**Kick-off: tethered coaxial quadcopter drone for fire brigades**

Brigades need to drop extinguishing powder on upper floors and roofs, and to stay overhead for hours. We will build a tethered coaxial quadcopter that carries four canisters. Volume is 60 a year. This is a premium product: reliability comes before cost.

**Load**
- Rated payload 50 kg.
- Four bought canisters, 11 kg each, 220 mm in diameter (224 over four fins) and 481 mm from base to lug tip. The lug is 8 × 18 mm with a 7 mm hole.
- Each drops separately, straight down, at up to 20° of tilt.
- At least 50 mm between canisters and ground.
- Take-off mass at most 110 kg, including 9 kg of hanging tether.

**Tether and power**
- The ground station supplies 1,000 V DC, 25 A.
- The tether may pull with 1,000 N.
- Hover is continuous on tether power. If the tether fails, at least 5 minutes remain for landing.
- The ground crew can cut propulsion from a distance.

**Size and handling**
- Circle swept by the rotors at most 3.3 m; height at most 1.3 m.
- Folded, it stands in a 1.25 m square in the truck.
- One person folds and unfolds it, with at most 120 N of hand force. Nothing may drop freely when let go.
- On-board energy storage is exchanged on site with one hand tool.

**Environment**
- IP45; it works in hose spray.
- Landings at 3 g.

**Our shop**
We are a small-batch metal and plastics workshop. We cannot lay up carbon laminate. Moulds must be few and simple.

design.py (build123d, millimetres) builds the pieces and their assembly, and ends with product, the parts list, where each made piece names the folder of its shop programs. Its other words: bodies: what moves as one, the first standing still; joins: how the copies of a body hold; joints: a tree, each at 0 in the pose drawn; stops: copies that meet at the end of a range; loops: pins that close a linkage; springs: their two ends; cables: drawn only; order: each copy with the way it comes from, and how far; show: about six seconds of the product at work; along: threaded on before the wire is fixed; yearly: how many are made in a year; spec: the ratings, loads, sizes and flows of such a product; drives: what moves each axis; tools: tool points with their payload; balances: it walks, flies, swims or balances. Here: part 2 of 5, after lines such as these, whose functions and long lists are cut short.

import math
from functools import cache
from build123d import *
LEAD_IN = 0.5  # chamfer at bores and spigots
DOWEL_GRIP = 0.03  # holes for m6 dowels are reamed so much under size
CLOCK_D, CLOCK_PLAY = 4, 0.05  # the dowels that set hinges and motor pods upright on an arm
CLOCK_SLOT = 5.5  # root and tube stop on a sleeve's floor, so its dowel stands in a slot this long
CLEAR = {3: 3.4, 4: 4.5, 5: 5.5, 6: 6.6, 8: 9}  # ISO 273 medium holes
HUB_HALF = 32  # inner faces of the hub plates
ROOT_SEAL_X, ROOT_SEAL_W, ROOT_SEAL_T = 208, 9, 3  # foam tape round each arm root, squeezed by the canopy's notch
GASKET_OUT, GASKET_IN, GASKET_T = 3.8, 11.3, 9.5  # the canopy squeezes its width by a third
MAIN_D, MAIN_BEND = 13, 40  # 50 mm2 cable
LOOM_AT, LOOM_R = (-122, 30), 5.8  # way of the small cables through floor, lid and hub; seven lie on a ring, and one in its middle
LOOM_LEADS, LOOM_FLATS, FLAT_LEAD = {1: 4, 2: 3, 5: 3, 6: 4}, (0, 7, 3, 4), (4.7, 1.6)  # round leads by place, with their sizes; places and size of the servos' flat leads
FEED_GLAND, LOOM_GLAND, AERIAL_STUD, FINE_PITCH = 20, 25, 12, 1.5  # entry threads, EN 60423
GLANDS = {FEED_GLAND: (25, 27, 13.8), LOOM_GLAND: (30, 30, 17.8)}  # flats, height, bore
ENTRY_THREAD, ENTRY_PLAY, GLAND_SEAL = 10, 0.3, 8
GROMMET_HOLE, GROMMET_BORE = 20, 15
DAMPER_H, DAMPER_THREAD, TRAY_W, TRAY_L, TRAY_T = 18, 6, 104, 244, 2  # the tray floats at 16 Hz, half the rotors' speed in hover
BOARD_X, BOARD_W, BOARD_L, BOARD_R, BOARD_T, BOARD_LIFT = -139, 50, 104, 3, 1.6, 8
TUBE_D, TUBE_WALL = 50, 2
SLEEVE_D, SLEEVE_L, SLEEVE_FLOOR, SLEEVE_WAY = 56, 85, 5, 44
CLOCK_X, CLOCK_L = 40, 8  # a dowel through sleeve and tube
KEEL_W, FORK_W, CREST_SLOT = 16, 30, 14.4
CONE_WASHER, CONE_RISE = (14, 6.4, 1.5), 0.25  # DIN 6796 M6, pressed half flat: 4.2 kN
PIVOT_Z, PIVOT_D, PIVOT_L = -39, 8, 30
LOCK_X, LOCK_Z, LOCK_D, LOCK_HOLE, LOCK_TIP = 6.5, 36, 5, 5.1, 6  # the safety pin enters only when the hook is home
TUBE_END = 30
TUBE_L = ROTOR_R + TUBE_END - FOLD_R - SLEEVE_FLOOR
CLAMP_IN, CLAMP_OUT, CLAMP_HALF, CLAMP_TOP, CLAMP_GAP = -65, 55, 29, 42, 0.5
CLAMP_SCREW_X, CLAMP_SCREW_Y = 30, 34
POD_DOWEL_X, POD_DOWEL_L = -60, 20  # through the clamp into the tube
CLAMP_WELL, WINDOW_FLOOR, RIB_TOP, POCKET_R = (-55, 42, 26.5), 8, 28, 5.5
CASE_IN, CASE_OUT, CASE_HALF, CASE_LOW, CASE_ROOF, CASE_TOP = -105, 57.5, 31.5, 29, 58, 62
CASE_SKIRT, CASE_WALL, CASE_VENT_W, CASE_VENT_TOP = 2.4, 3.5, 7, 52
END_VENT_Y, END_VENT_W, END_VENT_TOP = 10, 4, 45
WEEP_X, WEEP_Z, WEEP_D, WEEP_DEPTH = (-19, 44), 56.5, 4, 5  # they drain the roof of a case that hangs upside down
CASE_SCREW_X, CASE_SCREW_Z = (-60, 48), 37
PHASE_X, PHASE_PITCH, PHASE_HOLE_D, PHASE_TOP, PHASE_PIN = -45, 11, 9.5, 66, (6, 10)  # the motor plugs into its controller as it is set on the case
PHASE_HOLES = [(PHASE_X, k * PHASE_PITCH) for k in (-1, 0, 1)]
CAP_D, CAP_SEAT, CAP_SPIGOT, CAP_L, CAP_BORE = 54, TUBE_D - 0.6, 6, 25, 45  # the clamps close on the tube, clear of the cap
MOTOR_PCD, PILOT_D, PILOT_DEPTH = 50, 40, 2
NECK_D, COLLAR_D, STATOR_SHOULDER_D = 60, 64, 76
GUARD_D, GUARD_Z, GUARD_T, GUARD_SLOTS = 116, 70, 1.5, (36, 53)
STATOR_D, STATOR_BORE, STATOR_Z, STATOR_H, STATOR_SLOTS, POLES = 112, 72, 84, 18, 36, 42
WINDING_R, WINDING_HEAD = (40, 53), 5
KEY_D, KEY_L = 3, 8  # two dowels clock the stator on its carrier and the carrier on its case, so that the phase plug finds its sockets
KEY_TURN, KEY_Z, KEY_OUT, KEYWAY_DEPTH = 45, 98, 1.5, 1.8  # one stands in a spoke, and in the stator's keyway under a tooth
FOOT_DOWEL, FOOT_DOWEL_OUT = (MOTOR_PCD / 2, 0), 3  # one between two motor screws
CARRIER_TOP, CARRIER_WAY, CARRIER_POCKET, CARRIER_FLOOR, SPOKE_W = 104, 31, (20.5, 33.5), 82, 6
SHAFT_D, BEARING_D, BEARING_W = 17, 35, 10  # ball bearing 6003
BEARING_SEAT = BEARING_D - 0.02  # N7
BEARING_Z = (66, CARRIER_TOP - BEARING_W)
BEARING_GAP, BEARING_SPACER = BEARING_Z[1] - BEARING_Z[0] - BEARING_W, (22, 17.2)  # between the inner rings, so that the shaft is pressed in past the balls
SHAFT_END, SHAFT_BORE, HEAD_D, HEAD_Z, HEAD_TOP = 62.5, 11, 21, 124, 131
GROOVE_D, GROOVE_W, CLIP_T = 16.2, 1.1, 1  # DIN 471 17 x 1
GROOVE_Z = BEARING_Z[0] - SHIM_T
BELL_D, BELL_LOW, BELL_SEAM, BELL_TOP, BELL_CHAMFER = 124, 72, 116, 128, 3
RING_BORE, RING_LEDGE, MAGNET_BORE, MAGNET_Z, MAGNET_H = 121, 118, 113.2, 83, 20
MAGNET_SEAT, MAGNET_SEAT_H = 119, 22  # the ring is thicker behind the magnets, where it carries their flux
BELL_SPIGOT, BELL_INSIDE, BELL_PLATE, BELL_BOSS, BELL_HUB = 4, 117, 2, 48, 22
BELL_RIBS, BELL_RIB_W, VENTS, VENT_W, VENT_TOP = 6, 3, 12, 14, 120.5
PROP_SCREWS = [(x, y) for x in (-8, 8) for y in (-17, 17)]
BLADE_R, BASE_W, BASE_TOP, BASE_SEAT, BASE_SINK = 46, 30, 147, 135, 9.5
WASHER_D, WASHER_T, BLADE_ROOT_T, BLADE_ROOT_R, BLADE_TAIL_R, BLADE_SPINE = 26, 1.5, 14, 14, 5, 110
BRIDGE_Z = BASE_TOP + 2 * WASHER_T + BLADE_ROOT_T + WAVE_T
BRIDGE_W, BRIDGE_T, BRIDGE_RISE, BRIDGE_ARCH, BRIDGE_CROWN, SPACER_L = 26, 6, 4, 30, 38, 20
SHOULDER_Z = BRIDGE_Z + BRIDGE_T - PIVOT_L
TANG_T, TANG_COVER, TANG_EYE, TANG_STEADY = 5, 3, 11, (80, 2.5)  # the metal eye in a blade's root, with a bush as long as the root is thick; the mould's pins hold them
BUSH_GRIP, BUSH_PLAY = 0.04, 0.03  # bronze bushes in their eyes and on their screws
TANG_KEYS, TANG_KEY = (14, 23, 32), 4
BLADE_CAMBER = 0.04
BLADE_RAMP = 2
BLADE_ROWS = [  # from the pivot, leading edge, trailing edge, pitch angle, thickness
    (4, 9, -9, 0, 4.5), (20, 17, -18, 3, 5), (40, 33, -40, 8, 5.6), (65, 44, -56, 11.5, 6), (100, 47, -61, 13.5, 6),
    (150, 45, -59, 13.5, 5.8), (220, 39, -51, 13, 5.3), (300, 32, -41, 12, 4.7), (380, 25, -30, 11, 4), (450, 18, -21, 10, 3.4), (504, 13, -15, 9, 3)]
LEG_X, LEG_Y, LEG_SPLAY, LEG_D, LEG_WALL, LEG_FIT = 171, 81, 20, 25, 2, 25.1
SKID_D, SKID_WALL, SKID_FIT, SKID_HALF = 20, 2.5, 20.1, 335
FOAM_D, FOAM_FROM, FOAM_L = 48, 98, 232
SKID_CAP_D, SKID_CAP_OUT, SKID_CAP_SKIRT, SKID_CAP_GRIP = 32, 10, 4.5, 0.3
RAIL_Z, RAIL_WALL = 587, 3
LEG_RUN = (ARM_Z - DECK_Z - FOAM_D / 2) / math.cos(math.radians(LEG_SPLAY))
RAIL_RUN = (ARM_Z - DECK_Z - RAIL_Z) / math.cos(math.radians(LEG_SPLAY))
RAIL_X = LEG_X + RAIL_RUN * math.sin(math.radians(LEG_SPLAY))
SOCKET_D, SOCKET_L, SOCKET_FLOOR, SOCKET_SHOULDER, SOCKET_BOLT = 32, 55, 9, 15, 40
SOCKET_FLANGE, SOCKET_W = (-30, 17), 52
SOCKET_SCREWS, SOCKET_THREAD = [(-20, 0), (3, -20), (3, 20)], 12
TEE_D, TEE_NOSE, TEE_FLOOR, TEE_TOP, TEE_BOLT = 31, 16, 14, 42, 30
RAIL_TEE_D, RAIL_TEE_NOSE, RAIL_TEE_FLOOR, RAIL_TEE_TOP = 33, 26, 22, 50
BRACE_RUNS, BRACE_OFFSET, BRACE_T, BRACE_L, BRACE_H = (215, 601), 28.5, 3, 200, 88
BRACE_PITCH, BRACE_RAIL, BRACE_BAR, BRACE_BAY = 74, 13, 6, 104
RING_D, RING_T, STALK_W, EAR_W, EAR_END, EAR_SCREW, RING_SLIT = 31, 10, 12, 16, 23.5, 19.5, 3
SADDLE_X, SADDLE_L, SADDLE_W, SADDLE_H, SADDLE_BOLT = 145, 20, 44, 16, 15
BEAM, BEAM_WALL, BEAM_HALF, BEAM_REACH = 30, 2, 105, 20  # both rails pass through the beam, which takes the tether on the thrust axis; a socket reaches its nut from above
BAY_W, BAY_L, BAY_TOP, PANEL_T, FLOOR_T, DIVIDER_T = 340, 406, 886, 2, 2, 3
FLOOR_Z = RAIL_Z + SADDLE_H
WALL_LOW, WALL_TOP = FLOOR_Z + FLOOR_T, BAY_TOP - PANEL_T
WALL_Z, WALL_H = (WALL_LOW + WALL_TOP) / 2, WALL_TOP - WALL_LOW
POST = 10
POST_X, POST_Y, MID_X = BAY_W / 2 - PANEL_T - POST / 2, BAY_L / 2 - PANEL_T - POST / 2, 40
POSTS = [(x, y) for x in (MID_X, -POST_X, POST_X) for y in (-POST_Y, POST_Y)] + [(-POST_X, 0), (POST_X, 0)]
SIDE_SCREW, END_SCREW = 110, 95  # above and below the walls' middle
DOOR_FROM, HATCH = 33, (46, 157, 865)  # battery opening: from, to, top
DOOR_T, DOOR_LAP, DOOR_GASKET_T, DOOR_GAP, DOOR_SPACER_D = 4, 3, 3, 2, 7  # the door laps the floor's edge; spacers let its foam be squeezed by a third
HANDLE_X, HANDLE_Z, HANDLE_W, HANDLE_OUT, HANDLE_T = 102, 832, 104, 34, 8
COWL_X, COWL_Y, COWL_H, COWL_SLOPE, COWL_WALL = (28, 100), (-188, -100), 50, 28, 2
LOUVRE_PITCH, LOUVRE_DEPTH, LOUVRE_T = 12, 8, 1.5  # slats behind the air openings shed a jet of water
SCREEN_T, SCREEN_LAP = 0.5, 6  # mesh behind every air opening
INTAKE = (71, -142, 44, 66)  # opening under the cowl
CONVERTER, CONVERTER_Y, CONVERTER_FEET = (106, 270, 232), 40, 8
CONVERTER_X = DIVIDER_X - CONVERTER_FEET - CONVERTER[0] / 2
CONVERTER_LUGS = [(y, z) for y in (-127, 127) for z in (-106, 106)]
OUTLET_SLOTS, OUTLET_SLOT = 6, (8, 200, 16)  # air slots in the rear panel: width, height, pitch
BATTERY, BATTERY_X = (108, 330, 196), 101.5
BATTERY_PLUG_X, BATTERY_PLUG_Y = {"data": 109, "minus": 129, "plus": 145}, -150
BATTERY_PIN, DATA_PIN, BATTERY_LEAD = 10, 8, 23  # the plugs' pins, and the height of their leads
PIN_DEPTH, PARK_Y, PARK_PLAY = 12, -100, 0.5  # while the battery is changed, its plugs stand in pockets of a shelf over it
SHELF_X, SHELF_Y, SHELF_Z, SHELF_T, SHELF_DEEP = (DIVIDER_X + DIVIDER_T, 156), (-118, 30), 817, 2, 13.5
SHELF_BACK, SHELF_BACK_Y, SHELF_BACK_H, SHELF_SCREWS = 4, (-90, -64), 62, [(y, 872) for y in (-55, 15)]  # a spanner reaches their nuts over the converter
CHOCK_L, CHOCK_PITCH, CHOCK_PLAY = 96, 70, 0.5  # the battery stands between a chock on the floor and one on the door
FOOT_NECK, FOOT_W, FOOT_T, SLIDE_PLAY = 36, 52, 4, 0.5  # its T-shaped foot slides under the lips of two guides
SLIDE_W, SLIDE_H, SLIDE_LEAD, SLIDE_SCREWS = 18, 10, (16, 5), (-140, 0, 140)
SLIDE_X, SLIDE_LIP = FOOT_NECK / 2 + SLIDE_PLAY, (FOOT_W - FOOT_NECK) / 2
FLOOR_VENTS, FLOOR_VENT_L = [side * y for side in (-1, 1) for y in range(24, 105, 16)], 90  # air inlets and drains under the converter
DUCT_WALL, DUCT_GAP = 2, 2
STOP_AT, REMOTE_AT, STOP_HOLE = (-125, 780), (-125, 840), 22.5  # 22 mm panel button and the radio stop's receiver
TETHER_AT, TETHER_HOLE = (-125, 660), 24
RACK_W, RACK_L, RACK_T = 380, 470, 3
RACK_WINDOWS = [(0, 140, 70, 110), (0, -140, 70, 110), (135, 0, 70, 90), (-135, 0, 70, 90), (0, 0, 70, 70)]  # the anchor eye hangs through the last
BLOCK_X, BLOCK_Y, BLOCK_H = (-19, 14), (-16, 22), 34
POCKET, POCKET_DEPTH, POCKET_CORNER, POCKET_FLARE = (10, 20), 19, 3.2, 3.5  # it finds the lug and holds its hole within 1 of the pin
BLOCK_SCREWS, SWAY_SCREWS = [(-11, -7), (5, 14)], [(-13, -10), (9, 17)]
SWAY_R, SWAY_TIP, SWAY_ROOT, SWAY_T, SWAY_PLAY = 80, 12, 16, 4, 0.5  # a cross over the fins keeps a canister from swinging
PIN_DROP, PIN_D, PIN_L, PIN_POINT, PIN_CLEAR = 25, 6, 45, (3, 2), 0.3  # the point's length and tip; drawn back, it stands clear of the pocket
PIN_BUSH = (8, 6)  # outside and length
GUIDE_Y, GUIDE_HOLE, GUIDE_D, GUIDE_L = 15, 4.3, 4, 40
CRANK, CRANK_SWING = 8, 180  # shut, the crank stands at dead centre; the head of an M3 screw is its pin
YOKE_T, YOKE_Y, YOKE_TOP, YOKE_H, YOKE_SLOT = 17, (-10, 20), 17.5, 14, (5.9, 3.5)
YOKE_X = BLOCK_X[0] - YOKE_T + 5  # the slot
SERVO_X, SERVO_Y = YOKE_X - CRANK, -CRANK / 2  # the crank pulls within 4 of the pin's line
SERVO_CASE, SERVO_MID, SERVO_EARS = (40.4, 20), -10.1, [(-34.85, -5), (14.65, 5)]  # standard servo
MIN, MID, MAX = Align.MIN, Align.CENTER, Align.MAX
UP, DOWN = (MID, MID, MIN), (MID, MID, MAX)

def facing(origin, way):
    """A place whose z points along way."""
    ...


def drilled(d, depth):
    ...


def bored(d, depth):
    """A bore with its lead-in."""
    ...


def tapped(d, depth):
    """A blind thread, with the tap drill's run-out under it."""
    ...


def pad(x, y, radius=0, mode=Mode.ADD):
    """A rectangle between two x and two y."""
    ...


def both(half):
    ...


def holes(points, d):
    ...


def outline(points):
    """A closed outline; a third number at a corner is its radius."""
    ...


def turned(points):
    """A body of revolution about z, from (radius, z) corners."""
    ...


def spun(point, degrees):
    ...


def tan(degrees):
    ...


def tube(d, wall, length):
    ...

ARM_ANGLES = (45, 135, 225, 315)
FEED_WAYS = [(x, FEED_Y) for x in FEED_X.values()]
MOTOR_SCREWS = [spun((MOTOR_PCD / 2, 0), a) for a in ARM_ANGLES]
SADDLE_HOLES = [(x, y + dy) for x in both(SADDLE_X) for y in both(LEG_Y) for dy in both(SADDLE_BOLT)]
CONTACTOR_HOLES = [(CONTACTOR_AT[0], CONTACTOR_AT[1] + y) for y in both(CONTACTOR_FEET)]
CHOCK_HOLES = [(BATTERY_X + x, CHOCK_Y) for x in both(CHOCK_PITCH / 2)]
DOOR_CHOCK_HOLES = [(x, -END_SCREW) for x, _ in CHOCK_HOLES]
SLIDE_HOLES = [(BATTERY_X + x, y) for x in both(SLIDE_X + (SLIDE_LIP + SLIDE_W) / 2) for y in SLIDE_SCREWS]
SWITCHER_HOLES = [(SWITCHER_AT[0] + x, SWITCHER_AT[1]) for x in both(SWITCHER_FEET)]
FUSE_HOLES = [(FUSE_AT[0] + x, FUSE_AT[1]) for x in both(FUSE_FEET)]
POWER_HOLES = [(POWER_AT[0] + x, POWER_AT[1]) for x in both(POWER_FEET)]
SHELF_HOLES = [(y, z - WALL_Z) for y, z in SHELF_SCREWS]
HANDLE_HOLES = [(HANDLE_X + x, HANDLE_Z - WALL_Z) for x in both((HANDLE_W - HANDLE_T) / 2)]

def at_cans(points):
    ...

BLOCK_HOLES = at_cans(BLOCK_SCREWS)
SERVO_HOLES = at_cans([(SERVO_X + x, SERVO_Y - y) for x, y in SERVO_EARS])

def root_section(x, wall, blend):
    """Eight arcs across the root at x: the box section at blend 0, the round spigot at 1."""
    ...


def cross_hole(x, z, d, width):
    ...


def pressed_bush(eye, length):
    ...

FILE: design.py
@cache
def make_controller_case():
    with BuildPart() as case:
        with BuildSketch(Plane.XY.offset(CASE_LOW)):
            pad((CASE_IN, CASE_OUT), both(CASE_HALF), 5)
        extrude(amount=CASE_TOP - CASE_LOW)
        for wall, top, radius in ((CASE_SKIRT, CLAMP_TOP, 3.2), (CASE_WALL, CASE_ROOF, POCKET_R)):
            with BuildSketch(Plane.XY.offset(CASE_LOW)):
                pad((CASE_IN + wall, CASE_OUT - wall), both(CASE_HALF - wall), radius)
            extrude(amount=top - CASE_LOW, mode=Mode.SUBTRACT)
        with Locations(*[(x, 0, CASE_VENT_TOP) for x in both(CLAMP_SCREW_X)]):  # drains
            Box(CASE_VENT_W, 4 * CASE_HALF, CASE_TOP, align=DOWN, mode=Mode.SUBTRACT)
        with Locations(*[(CASE_OUT, y, END_VENT_TOP) for y in both(END_VENT_Y)]):
            Box(4 * CASE_WALL, END_VENT_W, CASE_TOP, align=DOWN, mode=Mode.SUBTRACT)
        with Locations((0, 0, CASE_TOP)):
            bored(PILOT_D, PILOT_DEPTH)
            for points, d in ((MOTOR_SCREWS, CLEAR[5]), (PHASE_HOLES, PHASE_HOLE_D), ([FOOT_DOWEL], KEY_D + CLOCK_PLAY)):
                with Locations(*points):
                    drilled(d, CASE_TOP - CASE_ROOF)
        for x in CASE_SCREW_X:
            cross_hole(x, CASE_SCREW_Z, CLEAR[5], 2 * CASE_HALF)
        with Locations(*[facing((x, y, WEEP_Z), (0, y, 0)) for x in WEEP_X for y in both(CASE_HALF)]):
            drilled(WEEP_D, WEEP_DEPTH)
    return case.part


CAP_OUTSIDE = [(CAP_SEAT / 2 - LEAD_IN, -CAP_SPIGOT), (CAP_SEAT / 2, LEAD_IN - CAP_SPIGOT), (CAP_SEAT / 2, 0), (CAP_D / 2, 0), (CAP_D / 2, 4), (TUBE_D / 2 - 1, 6),
               (TUBE_D / 2 - 2, CAP_L - 3, 14), (7, CAP_L - 3), (5, CAP_L), (0, CAP_L)]
CAP_INSIDE = [(0, CAP_L - 8), (14, CAP_L - 8), (CAP_BORE / 2 - 2, 6), (CAP_BORE / 2, 0), (CAP_BORE / 2, -CAP_SPIGOT)]


@cache
def make_end_cap():
    with BuildPart() as cap:
        turned(CAP_OUTSIDE + CAP_INSIDE)
    return cap.part


# ================================================================ motor
def stepped(steps, end, lead=LEAD_IN):
    """(radius, z) corners of a stepped diameter; steps are (diameter, from z), and each step has its lead-in."""
    points = []
    for k, (d, z) in enumerate(steps):
        to, r = steps[k + 1][1] if k + 1 < len(steps) else end, d / 2
        before, after = steps[k - 1][0] if k else None, steps[k + 1][0] if k + 1 < len(steps) else None
        opens = lambda other: other is None or (other - d) * lead < 0
        points += [(r - lead, z), (r, z + abs(lead))] if opens(before) else [(r, z)]
        points += [(r, to - abs(lead)), (r - lead, to)] if opens(after) else [(r, to)]
    return points


CARRIER_OUTSIDE = stepped([(PILOT_D - 0.05, CASE_TOP - PILOT_DEPTH + 0.2), (NECK_D - 0.1, CASE_TOP), (COLLAR_D, GUARD_Z + GUARD_T), (STATOR_SHOULDER_D, STATOR_Z - 4),
                           (STATOR_BORE - 0.05, STATOR_Z)], CARRIER_TOP)
CARRIER_INSIDE = stepped([(BEARING_SEAT, CASE_TOP - PILOT_DEPTH + 0.2), (CARRIER_WAY, BEARING_Z[0] + BEARING_W), (BEARING_SEAT, BEARING_Z[1])], CARRIER_TOP, -LEAD_IN)
KEY_SEAT = ((*spun((STATOR_BORE / 2, 0), KEY_TURN), KEY_Z), (*spun((1, 0), KEY_TURN), 0))


@cache
def make_stator_carrier():
    with BuildPart() as carrier:
        turned(CARRIER_OUTSIDE + CARRIER_INSIDE[::-1])
        with BuildSketch(Plane.XY.offset(CARRIER_FLOOR)) as pockets:
            Circle(CARRIER_POCKET[1])
            Circle(CARRIER_POCKET[0], mode=Mode.SUBTRACT)
            for turn in ARM_ANGLES[:2]:
                Rectangle(STATOR_D, SPOKE_W, rotation=turn, mode=Mode.SUBTRACT)
            fillet(pockets.vertices(), POCKET_R)
        extrude(amount=CARRIER_TOP, mode=Mode.SUBTRACT)
        with Locations(*[facing((x, y, CASE_TOP), (0, 0, -1)) for x, y in MOTOR_SCREWS]):
            tapped(5, 12)
        with Locations(facing(*KEY_SEAT)):
            drilled(KEY_D - DOWEL_GRIP, KEY_L - KEY_OUT)
        with Locations(facing((*FOOT_DOWEL, CASE_TOP), (0, 0, -1))):
            drilled(KEY_D - DOWEL_GRIP, KEY_L - FOOT_DOWEL_OUT)
    return carrier.part


@cache
def make_winding_guard():
    with BuildPart() as guard:
        with BuildSketch(mode=Mode.PRIVATE) as slots:
            Circle(GUARD_SLOTS[1])
            Circle(GUARD_SLOTS[0], mode=Mode.SUBTRACT)
            for turn in (30, 90, 150):
                Rectangle(GUARD_D, SPOKE_W, rotation=turn, mode=Mode.SUBTRACT)
            fillet(slots.vertices(), 3)
        with BuildSketch():
            Circle(GUARD_D / 2)
            Circle(NECK_D / 2 + 0.1, mode=Mode.SUBTRACT)
            add(slots.sketch, mode=Mode.SUBTRACT)
        extrude(amount=GUARD_T)
    return guard.part


@cache
def make_bearing_spacer():
    return tube(BEARING_SPACER[0], (BEARING_SPACER[0] - BEARING_SPACER[1]) / 2, BEARING_GAP)


SHAFT_OUTSIDE = stepped([(SHAFT_D + 0.01, SHAFT_END), (HEAD_D - 0.05, HEAD_Z)], HEAD_TOP)


@cache
def make_motor_shaft():
    with BuildPart() as shaft:
        turned([*SHAFT_OUTSIDE, (SHAFT_BORE / 2, HEAD_TOP), (SHAFT_BORE / 2, SHAFT_END)])
        with BuildSketch(Plane.XY.offset(GROOVE_Z)):
            Circle(HEAD_D / 2)
            Circle(GROOVE_D / 2, mode=Mode.SUBTRACT)
        extrude(amount=-GROOVE_W, mode=Mode.SUBTRACT)
    return shaft.part


MAGNET_SEAT_TOP = MAGNET_Z + MAGNET_SEAT_H
RING_INSIDE = [(RING_LEDGE / 2, BELL_LOW), (RING_LEDGE / 2, MAGNET_Z), (MAGNET_SEAT / 2, MAGNET_Z), (MAGNET_SEAT / 2, MAGNET_SEAT_TOP),
               (RING_BORE / 2, MAGNET_SEAT_TOP + RING_BORE - MAGNET_SEAT), (RING_BORE / 2, BELL_SEAM - 0.3), (RING_BORE / 2 + 0.3, BELL_SEAM)]


@cache
def make_flux_ring():
    with BuildPart() as ring:
        turned([(BELL_D / 2, BELL_LOW), (BELL_D / 2, BELL_SEAM), *RING_INSIDE[::-1]])
    return ring.part


SPIGOT_R, SPIGOT_Z, CAP_FIT = RING_BORE / 2 - 0.025, BELL_SEAM - BELL_SPIGOT, SHAFT_D - 0.03
BELL_UNDER = [(BELL_HUB / 2, CARRIER_TOP), (BELL_HUB / 2, SPIGOT_Z), (SPIGOT_R - LEAD_IN, SPIGOT_Z), (SPIGOT_R, SPIGOT_Z + LEAD_IN), (SPIGOT_R, BELL_SEAM), (BELL_D / 2, BELL_SEAM)]
BELL_OVER = [(BELL_D / 2, BELL_TOP - BELL_CHAMFER), (BELL_D / 2 - BELL_CHAMFER, BELL_TOP)]
BELL_BORE = stepped([(CAP_FIT, CARRIER_TOP), (HEAD_D, HEAD_Z)], BELL_TOP, -LEAD_IN)


def bell_pockets():
    """The ribs between them pump the cooling air."""
    with BuildSketch(mode=Mode.PRIVATE) as pockets:
        Circle(BELL_INSIDE / 2)
        Circle(BELL_BOSS / 2, mode=Mode.SUBTRACT)
        for k in range(BELL_RIBS // 2):
            Rectangle(BELL_D, BELL_RIB_W, rotation=360 * (k + 0.5) / BELL_RIBS, mode=Mode.SUBTRACT)
        fillet(pockets.vertices(), POCKET_R)
    return pockets.sketch


@cache
def make_bell_cap():
    with BuildPart() as cap:
        turned(BELL_UNDER + BELL_OVER + BELL_BORE[::-1])
        with BuildSketch(Plane.XY.offset(VENT_TOP)):
            with PolarLocations(BELL_D / 2, VENTS, 180 / VENTS):
                Rectangle(VENT_W - 2, VENT_W)
        extrude(amount=CARRIER_TOP - VENT_TOP, mode=Mode.SUBTRACT)
        with BuildSketch(Plane.XY.offset(SPIGOT_Z)):
            Circle(BELL_INSIDE / 2)
            Circle(BELL_HUB / 2, mode=Mode.SUBTRACT)
        extrude(amount=BELL_SPIGOT, mode=Mode.SUBTRACT)
        extrude(Pos(0, 0, BELL_SEAM) * bell_pockets(), BELL_TOP - BELL_PLATE - BELL_SEAM, dir=(0, 0, 1), mode=Mode.SUBTRACT)
        with Locations(*[(x, y, BELL_TOP) for x, y in PROP_SCREWS]):
            drilled(5, BELL_TOP - BELL_SEAM)
    return cap.part


# ================================================================ propeller
@cache
def make_clamp_base():
    with BuildPart() as base:
        with BuildSketch(Plane.XY.offset(BELL_TOP)):
            SlotCenterToCenter(2 * BLADE_R, BASE_W, rotation=90)
        extrude(amount=BASE_TOP - BELL_TOP)
        with Locations((0, 0, BASE_TOP)):
            drilled(4, BASE_TOP - BELL_TOP)
            with Locations(*PROP_SCREWS):
                drilled(CLEAR[5], BASE_TOP - BELL_TOP)
                drilled(BASE_SINK, BASE_TOP - BASE_SEAT)
            with Locations(*[(0, y) for y in both(BLADE_R)]):
                drilled(6, BASE_TOP - BELL_TOP)
                bored(PIVOT_D, BASE_TOP - SHOULDER_Z)  # the screw is tightened on its shoulder
        with Locations(facing((0, 0, BELL_TOP), (0, 0, -1))):
            bored(HEAD_D, HEAD_TOP - BELL_TOP + 0.5)
    return base.part


@cache
def make_clamp_bridge():
    low, top, arch = BRIDGE_Z, BRIDGE_Z + BRIDGE_T, BASE_TOP + SPACER_L
    half = [(BRIDGE_ARCH, arch), (BRIDGE_ARCH, low), (2 * BLADE_R, low), (2 * BLADE_R, top), (BRIDGE_CROWN, top), (BRIDGE_CROWN - BRIDGE_RISE, top + BRIDGE_RISE)]
    with BuildPart() as bridge:
        with BuildSketch(Plane.XY.offset(low)):
            SlotCenterToCenter(2 * BLADE_R, BRIDGE_W, rotation=90)
            holes([(0, y) for y in both(BLADE_R)], PIVOT_D)
            holes([(0, 0)], CLEAR[4])
        extrude(amount=BRIDGE_T + BRIDGE_RISE)
        extrude(Plane.YZ * outline(half + [(-y, z) for y, z in half[::-1]]), BRIDGE_W, both=True, mode=Mode.INTERSECT)
    return bridge.part


@cache
def make_blade_washer():
    with BuildPart() as washer:
        with BuildSketch():
            Circle(WASHER_D / 2)
            holes([(0, 0)], PIVOT_D + 0.3)
        extrude(amount=WASHER_T)
    return washer.part


def blade_point(row, turn):
    """On an aerofoil: turn is 0 at the leading edge, 90 on the back, 180 at the trailing edge."""
    x, lead, trail, angle, thick = row
    s = (1 - math.cos(math.radians(turn))) / 2
    y = lead + (trail - lead) * s
    camber = BLADE_CAMBER * (lead - trail) * (4 * s * (1 - s) - 1)
    return Vector(x, y, y * tan(angle) + camber + math.sin(math.radians(turn)) * thick / 2 * (1.35 - 0.9 * s))


def blade_root_plan(inset=0):
    eye, tail = BLADE_ROOT_R - inset, BLADE_TAIL_R - inset
    turn = math.degrees(math.acos((eye - tail) / BLADE_SPINE))
    with BuildSketch(mode=Mode.PRIVATE) as plan:
        with BuildLine():
            head, end = CenterArc((0, 0), eye, turn, 360 - 2 * turn), CenterArc((BLADE_SPINE, 0), tail, -turn, 2 * turn)
            Line(head @ 1, end @ 0)
            Line(end @ 1, head @ 0)
        make_face()
    return plan.face()


@cache
def make_blade_tang():
    with BuildPart() as tang:
        with BuildSketch():
            add(blade_root_plan(TANG_COVER))
            holes([(0, 0)], TANG_EYE)
            holes([(x, 0) for x in TANG_KEYS], TANG_KEY)
        extrude(amount=TANG_T / 2, both=True)
    return tang.part


@cache
def make_blade_bush():
    return pressed_bush(TANG_EYE, BLADE_ROOT_T)


def blade_form():
    """The blade with its tang and bush, as it leaves the mould."""
    turns = range(-90, 270, 15)
    sections = [Wire([Edge.make_spline([blade_point(row, t) for t in turns], periodic=True, parameters=list(range(len(turns) + 1)))]) for row in BLADE_ROWS]
    with BuildPart() as form:
        extrude(blade_root_plan(), BLADE_ROOT_T / 2, both=True, taper=3)
        apex = BLADE_ROOT_R + BLADE_ROOT_T / 2 / tan(BLADE_RAMP)
        with BuildSketch(Plane.XZ):
            add(outline([(apex, 0), *[(-apex, z) for z in both(2 * apex * tan(BLADE_RAMP))]]))
        extrude(amount=apex, both=True, mode=Mode.INTERSECT)
        add(Solid.make_loft(sections))
        x, d = TANG_STEADY
        with Locations(*[facing((x, 0, z), (0, 0, z)) for z in both(TANG_T / 2)]):
            Cone(d / 2, d / 2 + BLADE_ROOT_T * tan(1), BLADE_ROOT_T, align=UP, mode=Mode.SUBTRACT)
    return form.part


@cache
def make_upper_blade():
    """Spans along x from its pivot and turns anticlockwise. Blades are paired on a moment scale, to 0.1 g at the tip."""
    form, tang = blade_form(), make_blade_tang()
    with BuildPart() as blade:
        add(form)
        add(tang, mode=Mode.SUBTRACT)
        Cylinder((TANG_EYE + BUSH_GRIP) / 2, BLADE_ROOT_T, mode=Mode.SUBTRACT)
    return blade.part


@cache
def make_lower_blade():
    upper = make_upper_blade()
    with BuildPart() as blade:
        add(upper)
        mirror(about=Plane.XZ, mode=Mode.REPLACE)
    return blade.part


# ================================================================ landing gear
SOCKET_FACE = Rot(0, LEG_SPLAY, 0)  # the face under the hub, as the socket sees it


@cache
def make_leg_socket():
    with BuildPart() as socket:
        with BuildSketch(Plane.XY.offset(-SOCKET_SHOULDER)):
            pad(SOCKET_FLANGE, both(SOCKET_W / 2), 6)
        extrude(amount=2 * SOCKET_SHOULDER)
        Cylinder(SOCKET_D / 2, SOCKET_L, align=DOWN)
        split(bisect_by=Plane(SOCKET_FACE), keep=Keep.BOTTOM)
        with Locations(facing((0, 0, -SOCKET_L), (0, 0, -1))):
            bored(LEG_FIT, SOCKET_L - SOCKET_FLOOR)
        with Locations(SOCKET_FACE * Pos(*SOCKET_SCREWS[0])):
            tapped(5, SOCKET_THREAD)
        with Locations(*[SOCKET_FACE * Pos(x, y) for x, y in SOCKET_SCREWS[1:]]):
            drilled(5, 2 * SOCKET_THREAD)
        cross_hole(0, -SOCKET_BOLT, 4.1, SOCKET_W)
    return socket.part


LEG_ENDS = (TEE_FLOOR - LEG_RUN, -SOCKET_FLOOR)
LEG_BOLTS = (-SOCKET_BOLT, -RAIL_RUN, TEE_BOLT - LEG_RUN)


@cache
def make_leg():
    with BuildPart() as leg:
        with BuildSketch(Plane.XY.offset(LEG_ENDS[0])):
            Circle(LEG_D / 2)
            holes([(0, 0)], LEG_D - 2 * LEG_WALL)
        extrude(amount=LEG_ENDS[1] - LEG_ENDS[0])
        for z in LEG_BOLTS:
            cross_hole(0, z, 4.1, 2 * LEG_D)
    return leg.part


def tee_outside(d, nose, top):
    return [(0, -nose), (d / 2, -nose, 7), (d / 2, top - 4), (d / 2 - 1.5, top)]


@cache
def make_skid_tee():
    with BuildPart() as tee:
        turned([*tee_outside(TEE_D, TEE_NOSE, TEE_TOP), (0, TEE_TOP)])
        with Locations((0, 0, TEE_TOP)):
            bored(LEG_FIT, TEE_TOP - TEE_FLOOR)
        cross_hole(0, 0, SKID_FIT, 2 * TEE_D)
        cross_hole(0, TEE_BOLT, 4.1, 2 * TEE_D)
    return tee.part


@cache
def make_rail_tee():
    """Its axis is the rail's; the leg crosses it at the splay."""
    with BuildPart() as tee:
        turned([*tee_outside(RAIL_TEE_D, RAIL_TEE_NOSE, RAIL_TEE_TOP), (0, RAIL_TEE_TOP)])
        with Locations((0, 0, RAIL_TEE_TOP)):
            bored(SKID_FIT, RAIL_TEE_TOP - RAIL_TEE_FLOOR)
        Cylinder(LEG_FIT / 2, 3 * RAIL_TEE_D, rotation=(0, 90 - LEG_SPLAY, 0), mode=Mode.SUBTRACT)
        cross_hole(0, 0, 4.1, 2 * RAIL_TEE_D)
    return tee.part


RAIL_HALF = RAIL_X - RAIL_TEE_FLOOR


@cache
def make_skid():
    return tube(SKID_D, SKID_WALL, 2 * SKID_HALF)


@cache
def make_rail():
    return tube(SKID_D, RAIL_WALL, 2 * RAIL_HALF)


BEAM_HOLES = [(SKID_FIT, -LEG_Y), (GROMMET_HOLE, LOOM_AT[1]), (SKID_FIT, LEG_Y)]  # rails and servo leads


@cache
def make_anchor_beam():
    with BuildPart() as beam:
        with BuildSketch():
            RectangleRounded(BEAM, BEAM, BEAM_WALL)
            Rectangle(BEAM - 2 * BEAM_WALL, BEAM - 2 * BEAM_WALL, mode=Mode.SUBTRACT)
        extrude(amount=BEAM_HALF, both=True)
        for d, z in BEAM_HOLES:
            with Locations(facing((BEAM / 2, 0, z), (1, 0, 0))):
                drilled(d, BEAM)
        cross_hole(0, 0, CLEAR[8], BEAM)
        with Locations(facing((0, -BEAM / 2, 0), (0, -1, 0))):
            drilled(BEAM_REACH, BEAM_WALL)
    return beam.part


@cache
def make_skid_sleeve():
    return tube(FOAM_D, (FOAM_D - SKID_D) / 2, FOAM_L)


@cache
def make_brace_clamp():
    with BuildPart() as clamp:
        with BuildSketch() as shape:
            Circle(RING_D / 2)
            pad((-BRACE_OFFSET, 0), both(STALK_W / 2))
            pad(both(EAR_W / 2), (0, EAR_END))
            fillet([v for v in shape.vertices() if abs(math.hypot(v.X, v.Y) - RING_D / 2) < 1e-3 and abs(v.Y) > 1], 3.2)
            holes([(0, 0)], LEG_FIT)
            pad(both(RING_SLIT / 2), (0, EAR_END), mode=Mode.SUBTRACT)
        extrude(amount=RING_T / 2, both=True)
        with Locations(facing((-BRACE_OFFSET, 0, 0), (-1, 0, 0))):
            tapped(4, 10)
        with Locations(facing((EAR_W / 2, EAR_SCREW, 0), (1, 0, 0))):
            drilled(3, EAR_W)
            drilled(CLEAR[3], EAR_W / 2)
    return clamp.part


@cache
def make_lattice_brace():
    high = BRACE_H / 2 - BRACE_RAIL
    with BuildPart() as brace:
        with BuildSketch(mode=Mode.PRIVATE) as windows:
            pad(both(BRACE_BAY / 2), both(high))
            for turn in both(math.degrees(math.atan2(high, BRACE_BAY / 2))):
                Rectangle(BRACE_L, BRACE_BAR, rotation=turn, mode=Mode.SUBTRACT)
            for side in (-1, 1):
                pad((side * (BRACE_BAY / 2 + BRACE_BAR), side * (BRACE_L / 2 - BRACE_BAR)), both(high))
            fillet(windows.vertices(), 2)
        with BuildSketch():
            RectangleRounded(BRACE_L, BRACE_H, 5)
            add(windows.sketch, mode=Mode.SUBTRACT)
            holes([(x, y) for x in both(LEG_Y) for y in both(BRACE_PITCH / 2)], CLEAR[4])
        extrude(amount=BRACE_T)
    return brace.part


@cache
def make_rail_saddle():
    with BuildPart() as saddle:
        with BuildSketch(Plane.YZ):
            pad(both(SADDLE_W / 2), (CLAMP_GAP, SADDLE_H))
            holes([(0, 0)], SKID_D)
        extrude(amount=SADDLE_L / 2, both=True)
        with Locations(*[(0, y, SADDLE_H) for y in both(SADDLE_BOLT)]):
            drilled(CLEAR[5], SADDLE_H)
    return saddle.part


def screw_rows(across, height):
    return [(x, z) for x in across for z in both(height)]


BAY_FLOOR_HOLES = {CLEAR[4]: POSTS + CHOCK_HOLES + SLIDE_HOLES + FUSE_HOLES + POWER_HOLES + SWITCHER_HOLES, CLEAR[5]: SADDLE_HOLES + CONTACTOR_HOLES}
END_HOLES = screw_rows((-POST_X, MID_X, POST_X), END_SCREW)
SIDE_HOLES = screw_rows((-POST_Y, 0, POST_Y), SIDE_SCREW)
DIVIDER_HOLES = {CLEAR[4]: screw_rows(both(POST_Y), SIDE_SCREW), CLEAR[5]: [(CONVERTER_Y + y, z) for y, z in CONVERTER_LUGS]}
SIDE_HALF = BAY_L / 2 - PANEL_T


@cache
def make_bay_floor():
    with BuildPart() as floor:
        with BuildSketch():
            Rectangle(BAY_W, BAY_L)
            holes([LOOM_AT], LOOM_GLAND + ENTRY_PLAY)
            with Locations(*[(CONVERTER_X, y) for y in FLOOR_VENTS]):
                SlotOverall(FLOOR_VENT_L, OUTLET_SLOT[0], mode=Mode.SUBTRACT)
            for d, points in BAY_FLOOR_HOLES.items():
                holes(points, d)
        extrude(amount=FLOOR_T)
    return floor.part


@cache
def make_bay_lid():
    with BuildPart() as lid:
        with BuildSketch():
            Rectangle(BAY_W, BAY_L)
            holes(FEED_WAYS, FEED_GLAND + ENTRY_PLAY)
            holes([LOOM_AT], LOOM_GLAND + ENTRY_PLAY)
            with Locations(INTAKE[:2]):
                RectangleRounded(*INTAKE[2:], 8, mode=Mode.SUBTRACT)
            holes(POSTS, CLEAR[4])
        extrude(amount=PANEL_T)
    return lid.part


@cache
def make_side_panel():
    with BuildPart() as panel:
        with BuildSketch():
            Rectangle(2 * SIDE_HALF, WALL_H)
            holes(SIDE_HOLES, CLEAR[4])
        extrude(amount=PANEL_T)
    return panel.part


@cache
def make_front_panel():
    with BuildPart() as panel:
        with BuildSketch():
            Rectangle(BAY_W, WALL_H)
            pad(HATCH[:2], (-WALL_H, HATCH[2] - WALL_Z), 8, Mode.SUBTRACT)
            holes(END_HOLES, CLEAR[4])
        extrude(amount=PANEL_T)
    return panel.part

@cache
def make_rear_panel():
    width, height, pitch = OUTLET_SLOT
    with BuildPart() as panel:
        with BuildSketch():
            Rectangle(BAY_W, WALL_H)
            with Locations((CONVERTER_X, 0)):
                with GridLocations(pitch, 0, OUTLET_SLOTS, 1):
                    SlotOverall(height, width, rotation=90, mode=Mode.SUBTRACT)
            for (x, z), d in ((STOP_AT, STOP_HOLE), (REMOTE_AT, STOP_HOLE), (TETHER_AT, TETHER_HOLE)):
                holes([(x, z - WALL_Z)], d)
            holes(END_HOLES, CLEAR[4])
        extrude(amount=PANEL_T)
    return panel.part


DOOR_SCREWS = screw_rows((MID_X, POST_X), END_SCREW)
DOOR_SIZE = ((DOOR_FROM, BAY_W / 2), (FLOOR_Z - DOOR_LAP - WALL_Z, WALL_H / 2))


@cache
def make_battery_door():
    with BuildPart() as door:
        with BuildSketch():
            pad(*DOOR_SIZE, 2)
            holes(DOOR_SCREWS + HANDLE_HOLES + DOOR_CHOCK_HOLES, CLEAR[4])
        extrude(amount=DOOR_T)
    return door.part


@cache
def make_door_gasket():  # it bears on the front panel and on the floor's edge
    with BuildPart() as gasket:
        with BuildSketch():
            pad(*DOOR_SIZE, 2)
            pad(HATCH[:2], (WALL_LOW + DOOR_LAP - WALL_Z, HATCH[2] - WALL_Z), 8, Mode.SUBTRACT)
            holes(DOOR_SCREWS, DOOR_SPACER_D)
        extrude(amount=DOOR_GASKET_T)
    return gasket.part


@cache
def make_divider():
    with BuildPart() as divider:
        with BuildSketch():
            Rectangle(2 * SIDE_HALF, WALL_H)
            pad((-182, -108), (-90, 122), 12, Mode.SUBTRACT)  # battery leads and cooling air
            pad((CONVERTER_Y - 105, CONVERTER_Y + 105), both(90), 12, Mode.SUBTRACT)
            for d, points in DIVIDER_HOLES.items():
                holes(points, d)
            holes(SHELF_HOLES, CLEAR[4])
        extrude(amount=DIVIDER_T)
    return divider.part


@cache
def make_plug_shelf():  # it keeps the slack of the battery's leads and their parked plugs out of the battery's way
    (near, far), (front, back) = SHELF_X, SHELF_Y
    pockets = [((x, PARK_Y), (DATA_PIN if name == "data" else BATTERY_PIN) + PARK_PLAY) for name, x in BATTERY_PLUG_X.items()]
    with BuildPart() as shelf:
        with BuildSketch():
            pad(SHELF_X, SHELF_Y)
        extrude(amount=-SHELF_T)
        with BuildSketch():  # rim, ribs and bosses
            pad(SHELF_X, SHELF_Y)
            for y in ((front + SHELF_T, PARK_Y - SHELF_T / 2), (PARK_Y + SHELF_T / 2, back - SHELF_T)):
                pad((near + SHELF_BACK, far - SHELF_T), y, 3, Mode.SUBTRACT)
            for at, d in pockets:
                with Locations(at):
                    Circle(d / 2 + SHELF_T)
        extrude(amount=-SHELF_DEEP)
        extrude(Plane.YZ.offset(near) * outline([(SHELF_BACK_Y[0], 0), (back, 0), (back, SHELF_BACK_H), (SHELF_BACK_Y[1], SHELF_BACK_H)]), SHELF_BACK)
        extrude(Plane.XZ.offset(-back) * outline([(near, 0), (far, 0), (far, MAIN_D), (near + SHELF_BACK, SHELF_BACK_H), (near, SHELF_BACK_H)]), SHELF_T)
        for at, d in pockets:
            with Locations(at):
                bored(d, PIN_DEPTH)
        with Locations(*[facing((near + SHELF_BACK, y, z - SHELF_Z), (1, 0, 0)) for y, z in SHELF_SCREWS]):
            drilled(CLEAR[4], SHELF_BACK)
    return shelf.part


@cache
def make_bay_post():
    with BuildPart() as post:
        Box(POST, POST, WALL_H)
        with Locations(*[facing((0, 0, z), (0, 0, z)) for z in both(WALL_H / 2)]):
            tapped(4, 10)
        with Locations(*[facing((POST / 2, 0, z), (1, 0, 0)) for z in both(SIDE_SCREW)], *[facing((0, POST / 2, z), (0, 1, 0)) for z in both(END_SCREW)]):
            drilled(4, POST)
    return post.part


@cache
def make_battery_chock():
    with BuildPart() as chock:
        Box(POST, POST, CHOCK_L)
        for z in both(CHOCK_PITCH / 2):
            cross_hole(0, z, 4, POST)
    return chock.part


@cache
def make_battery_guide():  # lies on its back, x from its lip
    half, (run, lead) = BATTERY[1] / 2, SLIDE_LEAD
    with BuildPart() as guide:
        with BuildSketch():
            add(outline([(0, run - half), (lead, -half), (SLIDE_W, -half), (SLIDE_W, half), (lead, half), (0, half - run)]))
            holes([((SLIDE_LIP + SLIDE_W) / 2, y) for y in SLIDE_SCREWS], 4)
        extrude(amount=SLIDE_H)
        with BuildSketch(Plane.XY.offset(SLIDE_H)):
            add(guide_rebate())
        extrude(amount=-FOOT_T - SLIDE_PLAY, mode=Mode.SUBTRACT)
    return guide.part


def guide_rebate():
    """Room for the battery's foot; it flares at both ends, and runs out past them."""
    half, (run, lead) = BATTERY[1] / 2, SLIDE_LEAD
    side = [(SLIDE_LIP, half - run, 20), (SLIDE_LIP + lead * 1.5, half + run / 2, 4), (-SLIDE_LIP / 2, half + run / 2, 4)]
    return outline(side + [(x, -y, r) for x, y, r in side[::-1]])


def slat(face, low):
    """A louvre from the side: it rises inward from the plane at face."""
    rise = LOUVRE_PITCH
    return outline([(face, low), (face, low + 2 * LOUVRE_T), (face - LOUVRE_DEPTH, low + rise + 2 * LOUVRE_T), (face - LOUVRE_DEPTH, low + rise)])


DUCT = (CONVERTER[0] - 2, CONVERTER[2] - 2)


@cache
def make_air_duct():  # leads the converter's hot air to the rear slots
    width, high = DUCT
    with BuildPart() as duct:
        with BuildSketch():
            RectangleRounded(width, high, 2 * DUCT_WALL)
            offset(amount=-DUCT_WALL, mode=Mode.SUBTRACT)
        extrude(amount=SIDE_HALF - CONVERTER_Y - CONVERTER[1] / 2 - DUCT_GAP)
        side = Plane(origin=(0, 0, 0), x_dir=(0, 0, -1), z_dir=(1, 0, 0))
        for k in range(int(OUTLET_SLOT[1] / LOUVRE_PITCH) + 1):
            extrude(side * slat(-2 * SCREEN_T, k * LOUVRE_PITCH - OUTLET_SLOT[1] / 2 - LOUVRE_DEPTH), (width - DUCT_WALL) / 2, both=True)
    return duct.part


@cache
def make_door_handle():
    half = HANDLE_W / 2
    with BuildPart() as handle:
        extrude(outline([(-half, 0), (-half, -HANDLE_OUT, 10), (half, -HANDLE_OUT, 10), (half, 0), (half - HANDLE_T, 0), (half - HANDLE_T, HANDLE_T - HANDLE_OUT, 6),
                         (HANDLE_T - half, HANDLE_T - HANDLE_OUT, 6), (HANDLE_T - half, 0)]), HANDLE_T / 2, both=True)
        with Locations(*[facing((x - HANDLE_X, 0, 0), (0, 1, 0)) for x, _ in HANDLE_HOLES]):
            tapped(4, 10)
    return handle.part


@cache
def make_air_cowl():
    """Keeps the water out of the intake; the lowest louvre in its back is a kerb."""
    (front, back), wall = COWL_Y, COWL_WALL
    slope = COWL_SLOPE / COWL_H
    inside = front + wall * math.hypot(1, slope)
    with BuildPart() as cowl:
        extrude(Plane.YZ.offset(COWL_X[0]) * outline([(front, 0), (back, 0), (back, COWL_H), (front + COWL_SLOPE, COWL_H, 6)]), COWL_X[1] - COWL_X[0])
        room = [(inside + 6, 0), (back, 0), (back, COWL_H - wall), (inside + slope * (COWL_H - wall), COWL_H - wall, 4), (inside + slope * wall, wall), (inside + 6, wall)]
        extrude(Plane.YZ.offset(COWL_X[0] + wall) * outline(room), COWL_X[1] - COWL_X[0] - 2 * wall, mode=Mode.SUBTRACT)
        for side, x in zip((1, -1), COWL_X):  # feet for the adhesive
            with Locations((x + side * 4, (inside + back) / 2, 0)):
                Box(8, back - inside, wall, align=UP)
        for k in range(COWL_H // LOUVRE_PITCH - 1):
            extrude(Plane.YZ.offset(COWL_X[0]) * slat(back, k * LOUVRE_PITCH), COWL_X[1] - COWL_X[0])
    return cowl.part


# ================================================================ rack
RACK_HOLES = {CLEAR[5]: SADDLE_HOLES + BLOCK_HOLES, CLEAR[3]: SERVO_HOLES}


@cache
def make_rack_plate():
    with BuildPart() as plate:
        with BuildSketch():
            RectangleRounded(RACK_W, RACK_L, 10)
            for x, y, width, length in RACK_WINDOWS:
                with Locations((x, y)):
                    RectangleRounded(width, length, 15, mode=Mode.SUBTRACT)
            with Locations(*at_cans([(SERVO_X + SERVO_MID, SERVO_Y)])):
                RectangleRounded(SERVO_CASE[0] + 1, SERVO_CASE[1] + 1.5, 1.6, mode=Mode.SUBTRACT)
            for d, points in RACK_HOLES.items():
                holes(points, d)
        extrude(amount=RACK_T)
    return plate.part


GUIDE_DEPTH = GUIDE_L - YOKE_T + 0.5


@cache
def make_release_block():  # z from the rack's underside
    with BuildPart() as block:
        with BuildSketch():
            pad(BLOCK_X, BLOCK_Y, 3)
        extrude(amount=-BLOCK_H)
        with BuildSketch(Plane.XY.offset(-BLOCK_H)):
            RectangleRounded(*POCKET, POCKET_CORNER)
        extrude(amount=POCKET_DEPTH, mode=Mode.SUBTRACT)
        chamfer(block.faces().sort_by(Axis.Z)[0].inner_wires()[0].edges(), POCKET_FLARE)
        with Locations(*BLOCK_SCREWS):
            tapped(5, 11)
        with Locations(*[facing((x, y, -BLOCK_H), (0, 0, -1)) for x, y in SWAY_SCREWS]):
            tapped(4, 10)
        with Locations(facing((BLOCK_X[0], 0, -PIN_DROP), (-1, 0, 0))):
            bored(PIN_BUSH[0], BLOCK_X[1] - BLOCK_X[0])
        with Locations(facing((BLOCK_X[0], GUIDE_Y, -PIN_DROP), (-1, 0, 0))):
            bored(GUIDE_HOLE, GUIDE_DEPTH)
    return block.part


@cache
def make_release_yoke():
    with BuildPart() as yoke:
        with BuildSketch(Plane.XY.offset(-YOKE_TOP)):
            pad((BLOCK_X[0] - YOKE_T, BLOCK_X[0]), YOKE_Y, 1.5)
        extrude(amount=-YOKE_H)
        with BuildSketch(Plane.XY.offset(-YOKE_TOP)):
            with Locations((YOKE_X, SERVO_Y + CRANK / 2)):
                SlotCenterToCenter(CRANK + 1, YOKE_SLOT[0], rotation=90)
        extrude(amount=-YOKE_SLOT[1], mode=Mode.SUBTRACT)
        for y, d in ((0, PIN_D), (GUIDE_Y, GUIDE_D)):
            with Locations(facing((BLOCK_X[0], y, -PIN_DROP), (1, 0, 0))):
                drilled(d - DOWEL_GRIP, YOKE_T)
    return yoke.part


@cache
def make_sway_plate():
    arm = [(SWAY_R, -SWAY_TIP / 2, 4), (SWAY_R, SWAY_TIP / 2, 4), (SWAY_ROOT, SWAY_ROOT, 8)]
    with BuildPart() as plate:
        with BuildSketch():
            add(outline([(*spun(corner, turn), corner[2]) for turn in range(0, 360, 90) for corner in arm]))
            RectangleRounded(*[size + 2 * POCKET_FLARE for size in POCKET], POCKET_CORNER + POCKET_FLARE, mode=Mode.SUBTRACT)
            holes(SWAY_SCREWS, CLEAR[4])
        extrude(amount=SWAY_T)
    return plate.part


# ================================================================ standard parts
CAP_HEADS = {3: (5.5, 3, 2.5), 4: (7, 4, 3), 5: (8.5, 5, 4), 8: (13, 8, 6)}  # ISO 4762: across, high, key
BUTTON_HEADS = {3: (5.7, 1.65, 2), 4: (7.6, 2.2, 2.5), 5: (9.5, 2.75, 3)}  # ISO 7380
NUTS = {3: (5.5, 2.4, 4), 4: (7, 3.2, 5), 5: (8, 4.7, 6.2), 6: (10, 5.2, 7), 8: (13, 6.8, 9.2)}  # ISO 7040: flats, hexagon, whole height
M8_WASHER, EYE_SHANK = (24, 8.4, 2), 16  # ISO 7093


def key_socket(top, key, depth):
    extrude(Pos(0, 0, top) * outline([spun((key / math.sqrt(3), 0), 60 * k) for k in range(6)]), -depth, mode=Mode.SUBTRACT)


@cache
def make_cap_screw(d, length):
    across, high, key = CAP_HEADS[d]
    with BuildPart() as screw:
        Cylinder(across / 2, high, align=UP)
        Cylinder(d / 2, length, align=DOWN)
        key_socket(high, key, high / 2)
    return screw.part


@cache
def make_button_screw(d, length):
    across, high, key = BUTTON_HEADS[d]
    with BuildPart() as screw:
        turned([(0, -length), (d / 2, -length), (d / 2, 0), (across / 2, 0), (across / 2, 0.3 * high), (0.65 * key, high), (0, high)])
        key_socket(high, key, 0.6 * high)
    return screw.part


@cache
def make_flanged_screw(length):  # ISO 7380-2, M5
    across, high, key = BUTTON_HEADS[5]
    with BuildPart() as screw:
        turned([(0, -length), (2.5, -length), (2.5, 0), (5.9, 0), (5.9, 1), (across / 2, 1), (0.65 * key, high), (0, high)])
        key_socket(high, key, 0.6 * high)
    return screw.part


@cache
def make_lock_nut(d):
    flats, hexagon, high = NUTS[d]
    with BuildPart() as nut:
        with BuildSketch():
            RegularPolygon(flats / 2, 6, major_radius=False)
        extrude(amount=hexagon)
        Cylinder(0.45 * flats, high, align=UP)
        Cylinder(d / 2, high, align=UP, mode=Mode.SUBTRACT)
    return nut.part


@cache
def make_dowel(d, length):
    with BuildPart() as dowel:
        Cylinder(d / 2, length, align=UP)
        chamfer(dowel.edges().filter_by(GeomType.CIRCLE), d / 10)
    return dowel.part


@cache
def make_pointed_pin():
    r, (length, tip) = PIN_D / 2, PIN_POINT
    with BuildPart() as pin:
        turned([(0, 0), (r - 0.6, 0), (r, 0.6), (r, PIN_L - length), (tip / 2, PIN_L), (0, PIN_L)])
    return pin.part


@cache
def make_screen(width, length):
    with BuildPart() as screen:
        with BuildSketch():
            RectangleRounded(width, length, 4)
        extrude(amount=SCREEN_T)
    return screen.part


SCREENS = {"Intake screen": (INTAKE[2] + 2 * SCREEN_LAP, INTAKE[3] + 2 * SCREEN_LAP), "Outlet screen": (DUCT[0] - SCREEN_LAP, DUCT[1] - SCREEN_LAP),
           "Floor screen": (FLOOR_VENT_L + 2 * SCREEN_LAP, 2 * max(FLOOR_VENTS) + OUTLET_SLOT[0] + 2 * SCREEN_LAP)}


@cache
def make_root_seal():  # its ends stand on the rim's gaskets
    with BuildPart() as seal:
        for wall, mode in ((-ROOT_SEAL_T, Mode.ADD), (0, Mode.SUBTRACT)):
            extrude(Face(root_section(ROOT_SEAL_X, wall, 0)), ROOT_SEAL_W, dir=(1, 0, 0), mode=mode)
        split(bisect_by=Plane.XY.offset(GASKET_T - HUB_HALF), keep=Keep.TOP)
    return seal.part


@cache
def make_sleeve(outside, bore, length):
    return tube(outside, (outside - bore) / 2, length)


@cache
def make_cone_washer():
    outside, bore, thick = CONE_WASHER
    with BuildPart() as washer:
        turned([(bore / 2, CONE_RISE), (outside / 2 - 1, 0), (outside / 2, 0), (outside / 2, thick), (bore / 2 + 1, thick + CONE_RISE), (bore / 2, thick + CONE_RISE)])
    return washer.part


@cache
def make_shoulder_screw():  # ISO 7379, 8 x 30, M6
    with BuildPart() as screw:
        turned([(0, -11), (3, -11), (3, -2.6), (2.3, -2.6), (2.3, 0), (PIVOT_D / 2, 0), (PIVOT_D / 2, PIVOT_L), (6.5, PIVOT_L), (6.5, PIVOT_L + 5), (6, PIVOT_L + 5.5), (0, PIVOT_L + 5.5)])
        key_socket(PIVOT_L + 5.5, 4, 3.3)
    return screw.part


@cache
def make_safety_pin():
    r, tip = LOCK_D / 2, -FORK_W - LOCK_TIP
    with BuildPart() as pin:
        turned([(0, tip), (r - 0.75, tip), (r, tip + 0.75), (r, 0), (4.5, 0), (4.5, 8), (7, 10), (7, 12, 1), (3, 12), (3, 15, 0.6), (0, 15)])
    return pin.part


@cache
def make_arm_tube():
    with BuildPart() as arm:
        Cylinder(TUBE_D / 2, TUBE_L, align=UP)
        Cylinder(TUBE_D / 2 - TUBE_WALL, TUBE_L, align=UP, mode=Mode.SUBTRACT)
        with BuildSketch(Plane.XZ.offset(-TUBE_D / 2)):
            with Locations((0, CLOCK_X - SLEEVE_FLOOR)):
                SlotOverall(CLOCK_SLOT, CLOCK_D + CLOCK_PLAY, rotation=90)
        extrude(amount=CLOCK_L, mode=Mode.SUBTRACT)
        with Locations(*[facing((x, 0, TUBE_L - TUBE_END + POD_DOWEL_X), (x, 0, 0)) for x in both(TUBE_D / 2)]):
            drilled(CLOCK_D + CLOCK_PLAY, CLOCK_L)
    return arm.part


@cache
def make_circlip():
    with BuildPart() as clip:
        with BuildSketch():
            with Locations((0, 0.46)):
                Circle(GROOVE_D / 2 + 1.84)
            pad(both(5), (-11.3, 0), 1)
            Circle(GROOVE_D / 2, mode=Mode.SUBTRACT)
            pad(both(1.65), (-SHAFT_D, 0), mode=Mode.SUBTRACT)
            holes([(x, -9.6) for x in both(3.35)], 1.7)
        extrude(amount=CLIP_T)
    return clip.part


@cache
def make_standoff():
    with BuildPart() as standoff:
        with BuildSketch():
            RegularPolygon(2.75, 6, major_radius=False)
            holes([(0, 0)], 3)
        extrude(amount=BOARD_LIFT)
    return standoff.part


@cache
def make_grommet(panel):
    bore, seat, lip = GROMMET_BORE / 2, GROMMET_HOLE / 2, GROMMET_HOLE / 2 + 1.2
    with BuildPart() as grommet:
        turned([(bore, -2), (lip, -2), (lip, 0), (seat, 0), (seat, panel), (lip, panel), (lip, panel + 2), (bore, panel + 2)])
    return grommet.part


def in_loom(k, way=LOOM_AT):
    """Place k of eight in a gland; the last is its middle. They lie alike on both sides of the diagonal."""
    x, y = spun((LOOM_R * (k < 7), 0), 45 + 360 * k / 7)
    return (way[0] + x, way[1] + y)


def hexagon(flats, bore, low, high):
    with BuildSketch(Plane.XY.offset(low), mode=Mode.PRIVATE) as section:
        RegularPolygon(flats / 2, 6, major_radius=False)
        Circle(bore / 2, mode=Mode.SUBTRACT)
    extrude(section.sketch, high - low)


def entry_thread(d):
    """(radius, z) corners of a thread that goes through a panel at z = 0."""
    return [(d / 2 - 0.7, -ENTRY_THREAD), (d / 2, 0.7 - ENTRY_THREAD), (d / 2, 0)]


def gland(d, rounds, flats=()):
    """Body, dome nut and insert as one, tightened on their leads"""
    across, high, bore = GLANDS[d]
    with BuildPart() as part:
        turned([(bore / 2, -ENTRY_THREAD), *entry_thread(d), (across / 2 - 0.5, 0), (across / 2 - 0.5, high, 4), (0, high), (0, high - GLAND_SEAL), (bore / 2, high - GLAND_SEAL)])
        hexagon(across, d, 1, 6.5)
        hexagon(across, d, 7.5, 17)
        with BuildSketch(Plane.XY.offset(high)):
            for at, size in rounds:
                with Locations(at):
                    Circle(size / 2)
            for at in flats:
                with Locations(at):
                    SlotOverall(*FLAT_LEAD, rotation=45)
        extrude(amount=-GLAND_SEAL, mode=Mode.SUBTRACT)
    return part.part


@cache
def make_feed_gland():
    return gland(FEED_GLAND, [((0, 0), MAIN_D)])


@cache
def make_loom_gland():
    return gland(LOOM_GLAND, [(in_loom(k, (0, 0)), d) for k, d in LOOM_LEADS.items()], [in_loom(k, (0, 0)) for k in LOOM_FLATS])


@cache
def make_floor_gland():
    return gland(LOOM_GLAND, [], [in_loom(k, (0, 0)) for k in LOOM_FLATS])


@cache
def make_membrane_vent():  # the membrane closes its bore, under a cap with windows
    across, _, bore = GLANDS[LOOM_GLAND]
    with BuildPart() as vent:
        turned([(bore / 2, -ENTRY_THREAD), *entry_thread(LOOM_GLAND), (across / 2 - 0.5, 0), (across / 2 - 0.5, 13, 2), (0, 13), (0, 6.5), (bore / 2, 6.5)])
        hexagon(across, LOOM_GLAND, 1, 6)
        with BuildSketch(Plane.XY.offset(7)):
            for turn in (0, 60, 120):
                Rectangle(2 * across, 8, rotation=turn)
        extrude(amount=3, mode=Mode.SUBTRACT)
    return vent.part


@cache
def make_damper():
    half = [(0, 0), (7.5, 0), (7.5, 2), (4, DAMPER_THREAD + 1)]
    with BuildPart() as damper:
        turned([*half, (2.5, DAMPER_H / 2), *[(r, DAMPER_H - z) for r, z in half[::-1]]])
        with Locations(facing((0, 0, 0), (0, 0, -1)), (0, 0, DAMPER_H)):
            drilled(4, DAMPER_THREAD)
    return damper.part


@cache
def make_tube_plug():
    bore, skirt = SKID_D / 2 - SKID_WALL + SKID_CAP_GRIP, SKID_D / 2 - SKID_CAP_GRIP
    with BuildPart() as plug:
        turned([(0, SKID_CAP_OUT), (SKID_CAP_D / 2, SKID_CAP_OUT, SKID_CAP_OUT), (SKID_CAP_D / 2, -SKID_CAP_SKIRT), (skirt, -SKID_CAP_SKIRT), (skirt, 0),
                (bore, 0), (bore, -10), (bore - 1, -11), (bore - 3, -11), (bore - 3, 0), (0, 0)])
    return plug.part


@cache
def make_eye_bolt():  # head as DIN 580 M8
    with BuildPart() as eye:
        Cylinder(10, 6, align=UP)
        Cylinder(4, EYE_SHANK, align=DOWN)
        with Locations((0, 0, 18)):
            Torus(14, 4, rotation=(0, 90, 0))
    return eye.part


# ================================================================ bought units
def stator_iron():
    with BuildSketch(mode=Mode.PRIVATE) as iron:
        Circle(STATOR_D / 2)
        Circle(STATOR_BORE / 2, mode=Mode.SUBTRACT)
        with PolarLocations(WINDING_R[0], STATOR_SLOTS, KEY_TURN + 180 / STATOR_SLOTS):
            Polygon((0, -1.7), (14, -3), (16.5, -0.5), (16.5, 0.5), (14, 3), (0, 1.7), align=None, mode=Mode.SUBTRACT)
        Rectangle(STATOR_BORE / 2 + KEYWAY_DEPTH, KEY_D + CLOCK_PLAY, rotation=KEY_TURN, align=(MIN, MID), mode=Mode.SUBTRACT)
    return iron.face()


@cache
def make_stator_stack():
    with BuildPart() as stack:
        extrude(Pos(0, 0, STATOR_Z) * stator_iron(), STATOR_H, dir=(0, 0, 1))
    return stack.part


@cache
def make_stator_windings():
    """A coil on each tooth, on the ring of their joins."""
    inner, outer = WINDING_R
    with BuildPart() as windings:
        with BuildSketch(Plane.XY.offset(STATOR_Z - WINDING_HEAD)):
            Circle(outer + 0.5)
            Circle(inner, mode=Mode.SUBTRACT)
        extrude(amount=WINDING_HEAD / 2)
        with BuildSketch(Plane.XY.offset(STATOR_Z - WINDING_HEAD / 2)):
            with PolarLocations(inner + 0.5, STATOR_SLOTS, KEY_TURN):
                Polygon((0, -3.3), (outer - inner - 0.5, -4.4), (outer - inner - 0.5, 4.4), (0, 3.3), align=None)
        extrude(amount=STATOR_H + 1.5 * WINDING_HEAD)
        extrude(Pos(0, 0, STATOR_Z) * stator_iron(), STATOR_H, dir=(0, 0, 1), mode=Mode.SUBTRACT)
    return windings.part


@cache
def make_magnet_ring():
    with BuildPart() as magnets:
        with BuildSketch(Plane.XY.offset(MAGNET_Z)):
            Circle(MAGNET_SEAT / 2 - 0.05)
            Circle(MAGNET_BORE / 2, mode=Mode.SUBTRACT)
            with PolarLocations(MAGNET_BORE / 2, POLES):
                Rectangle(4, 1.5, mode=Mode.SUBTRACT)
        extrude(amount=MAGNET_H)
    return magnets.part
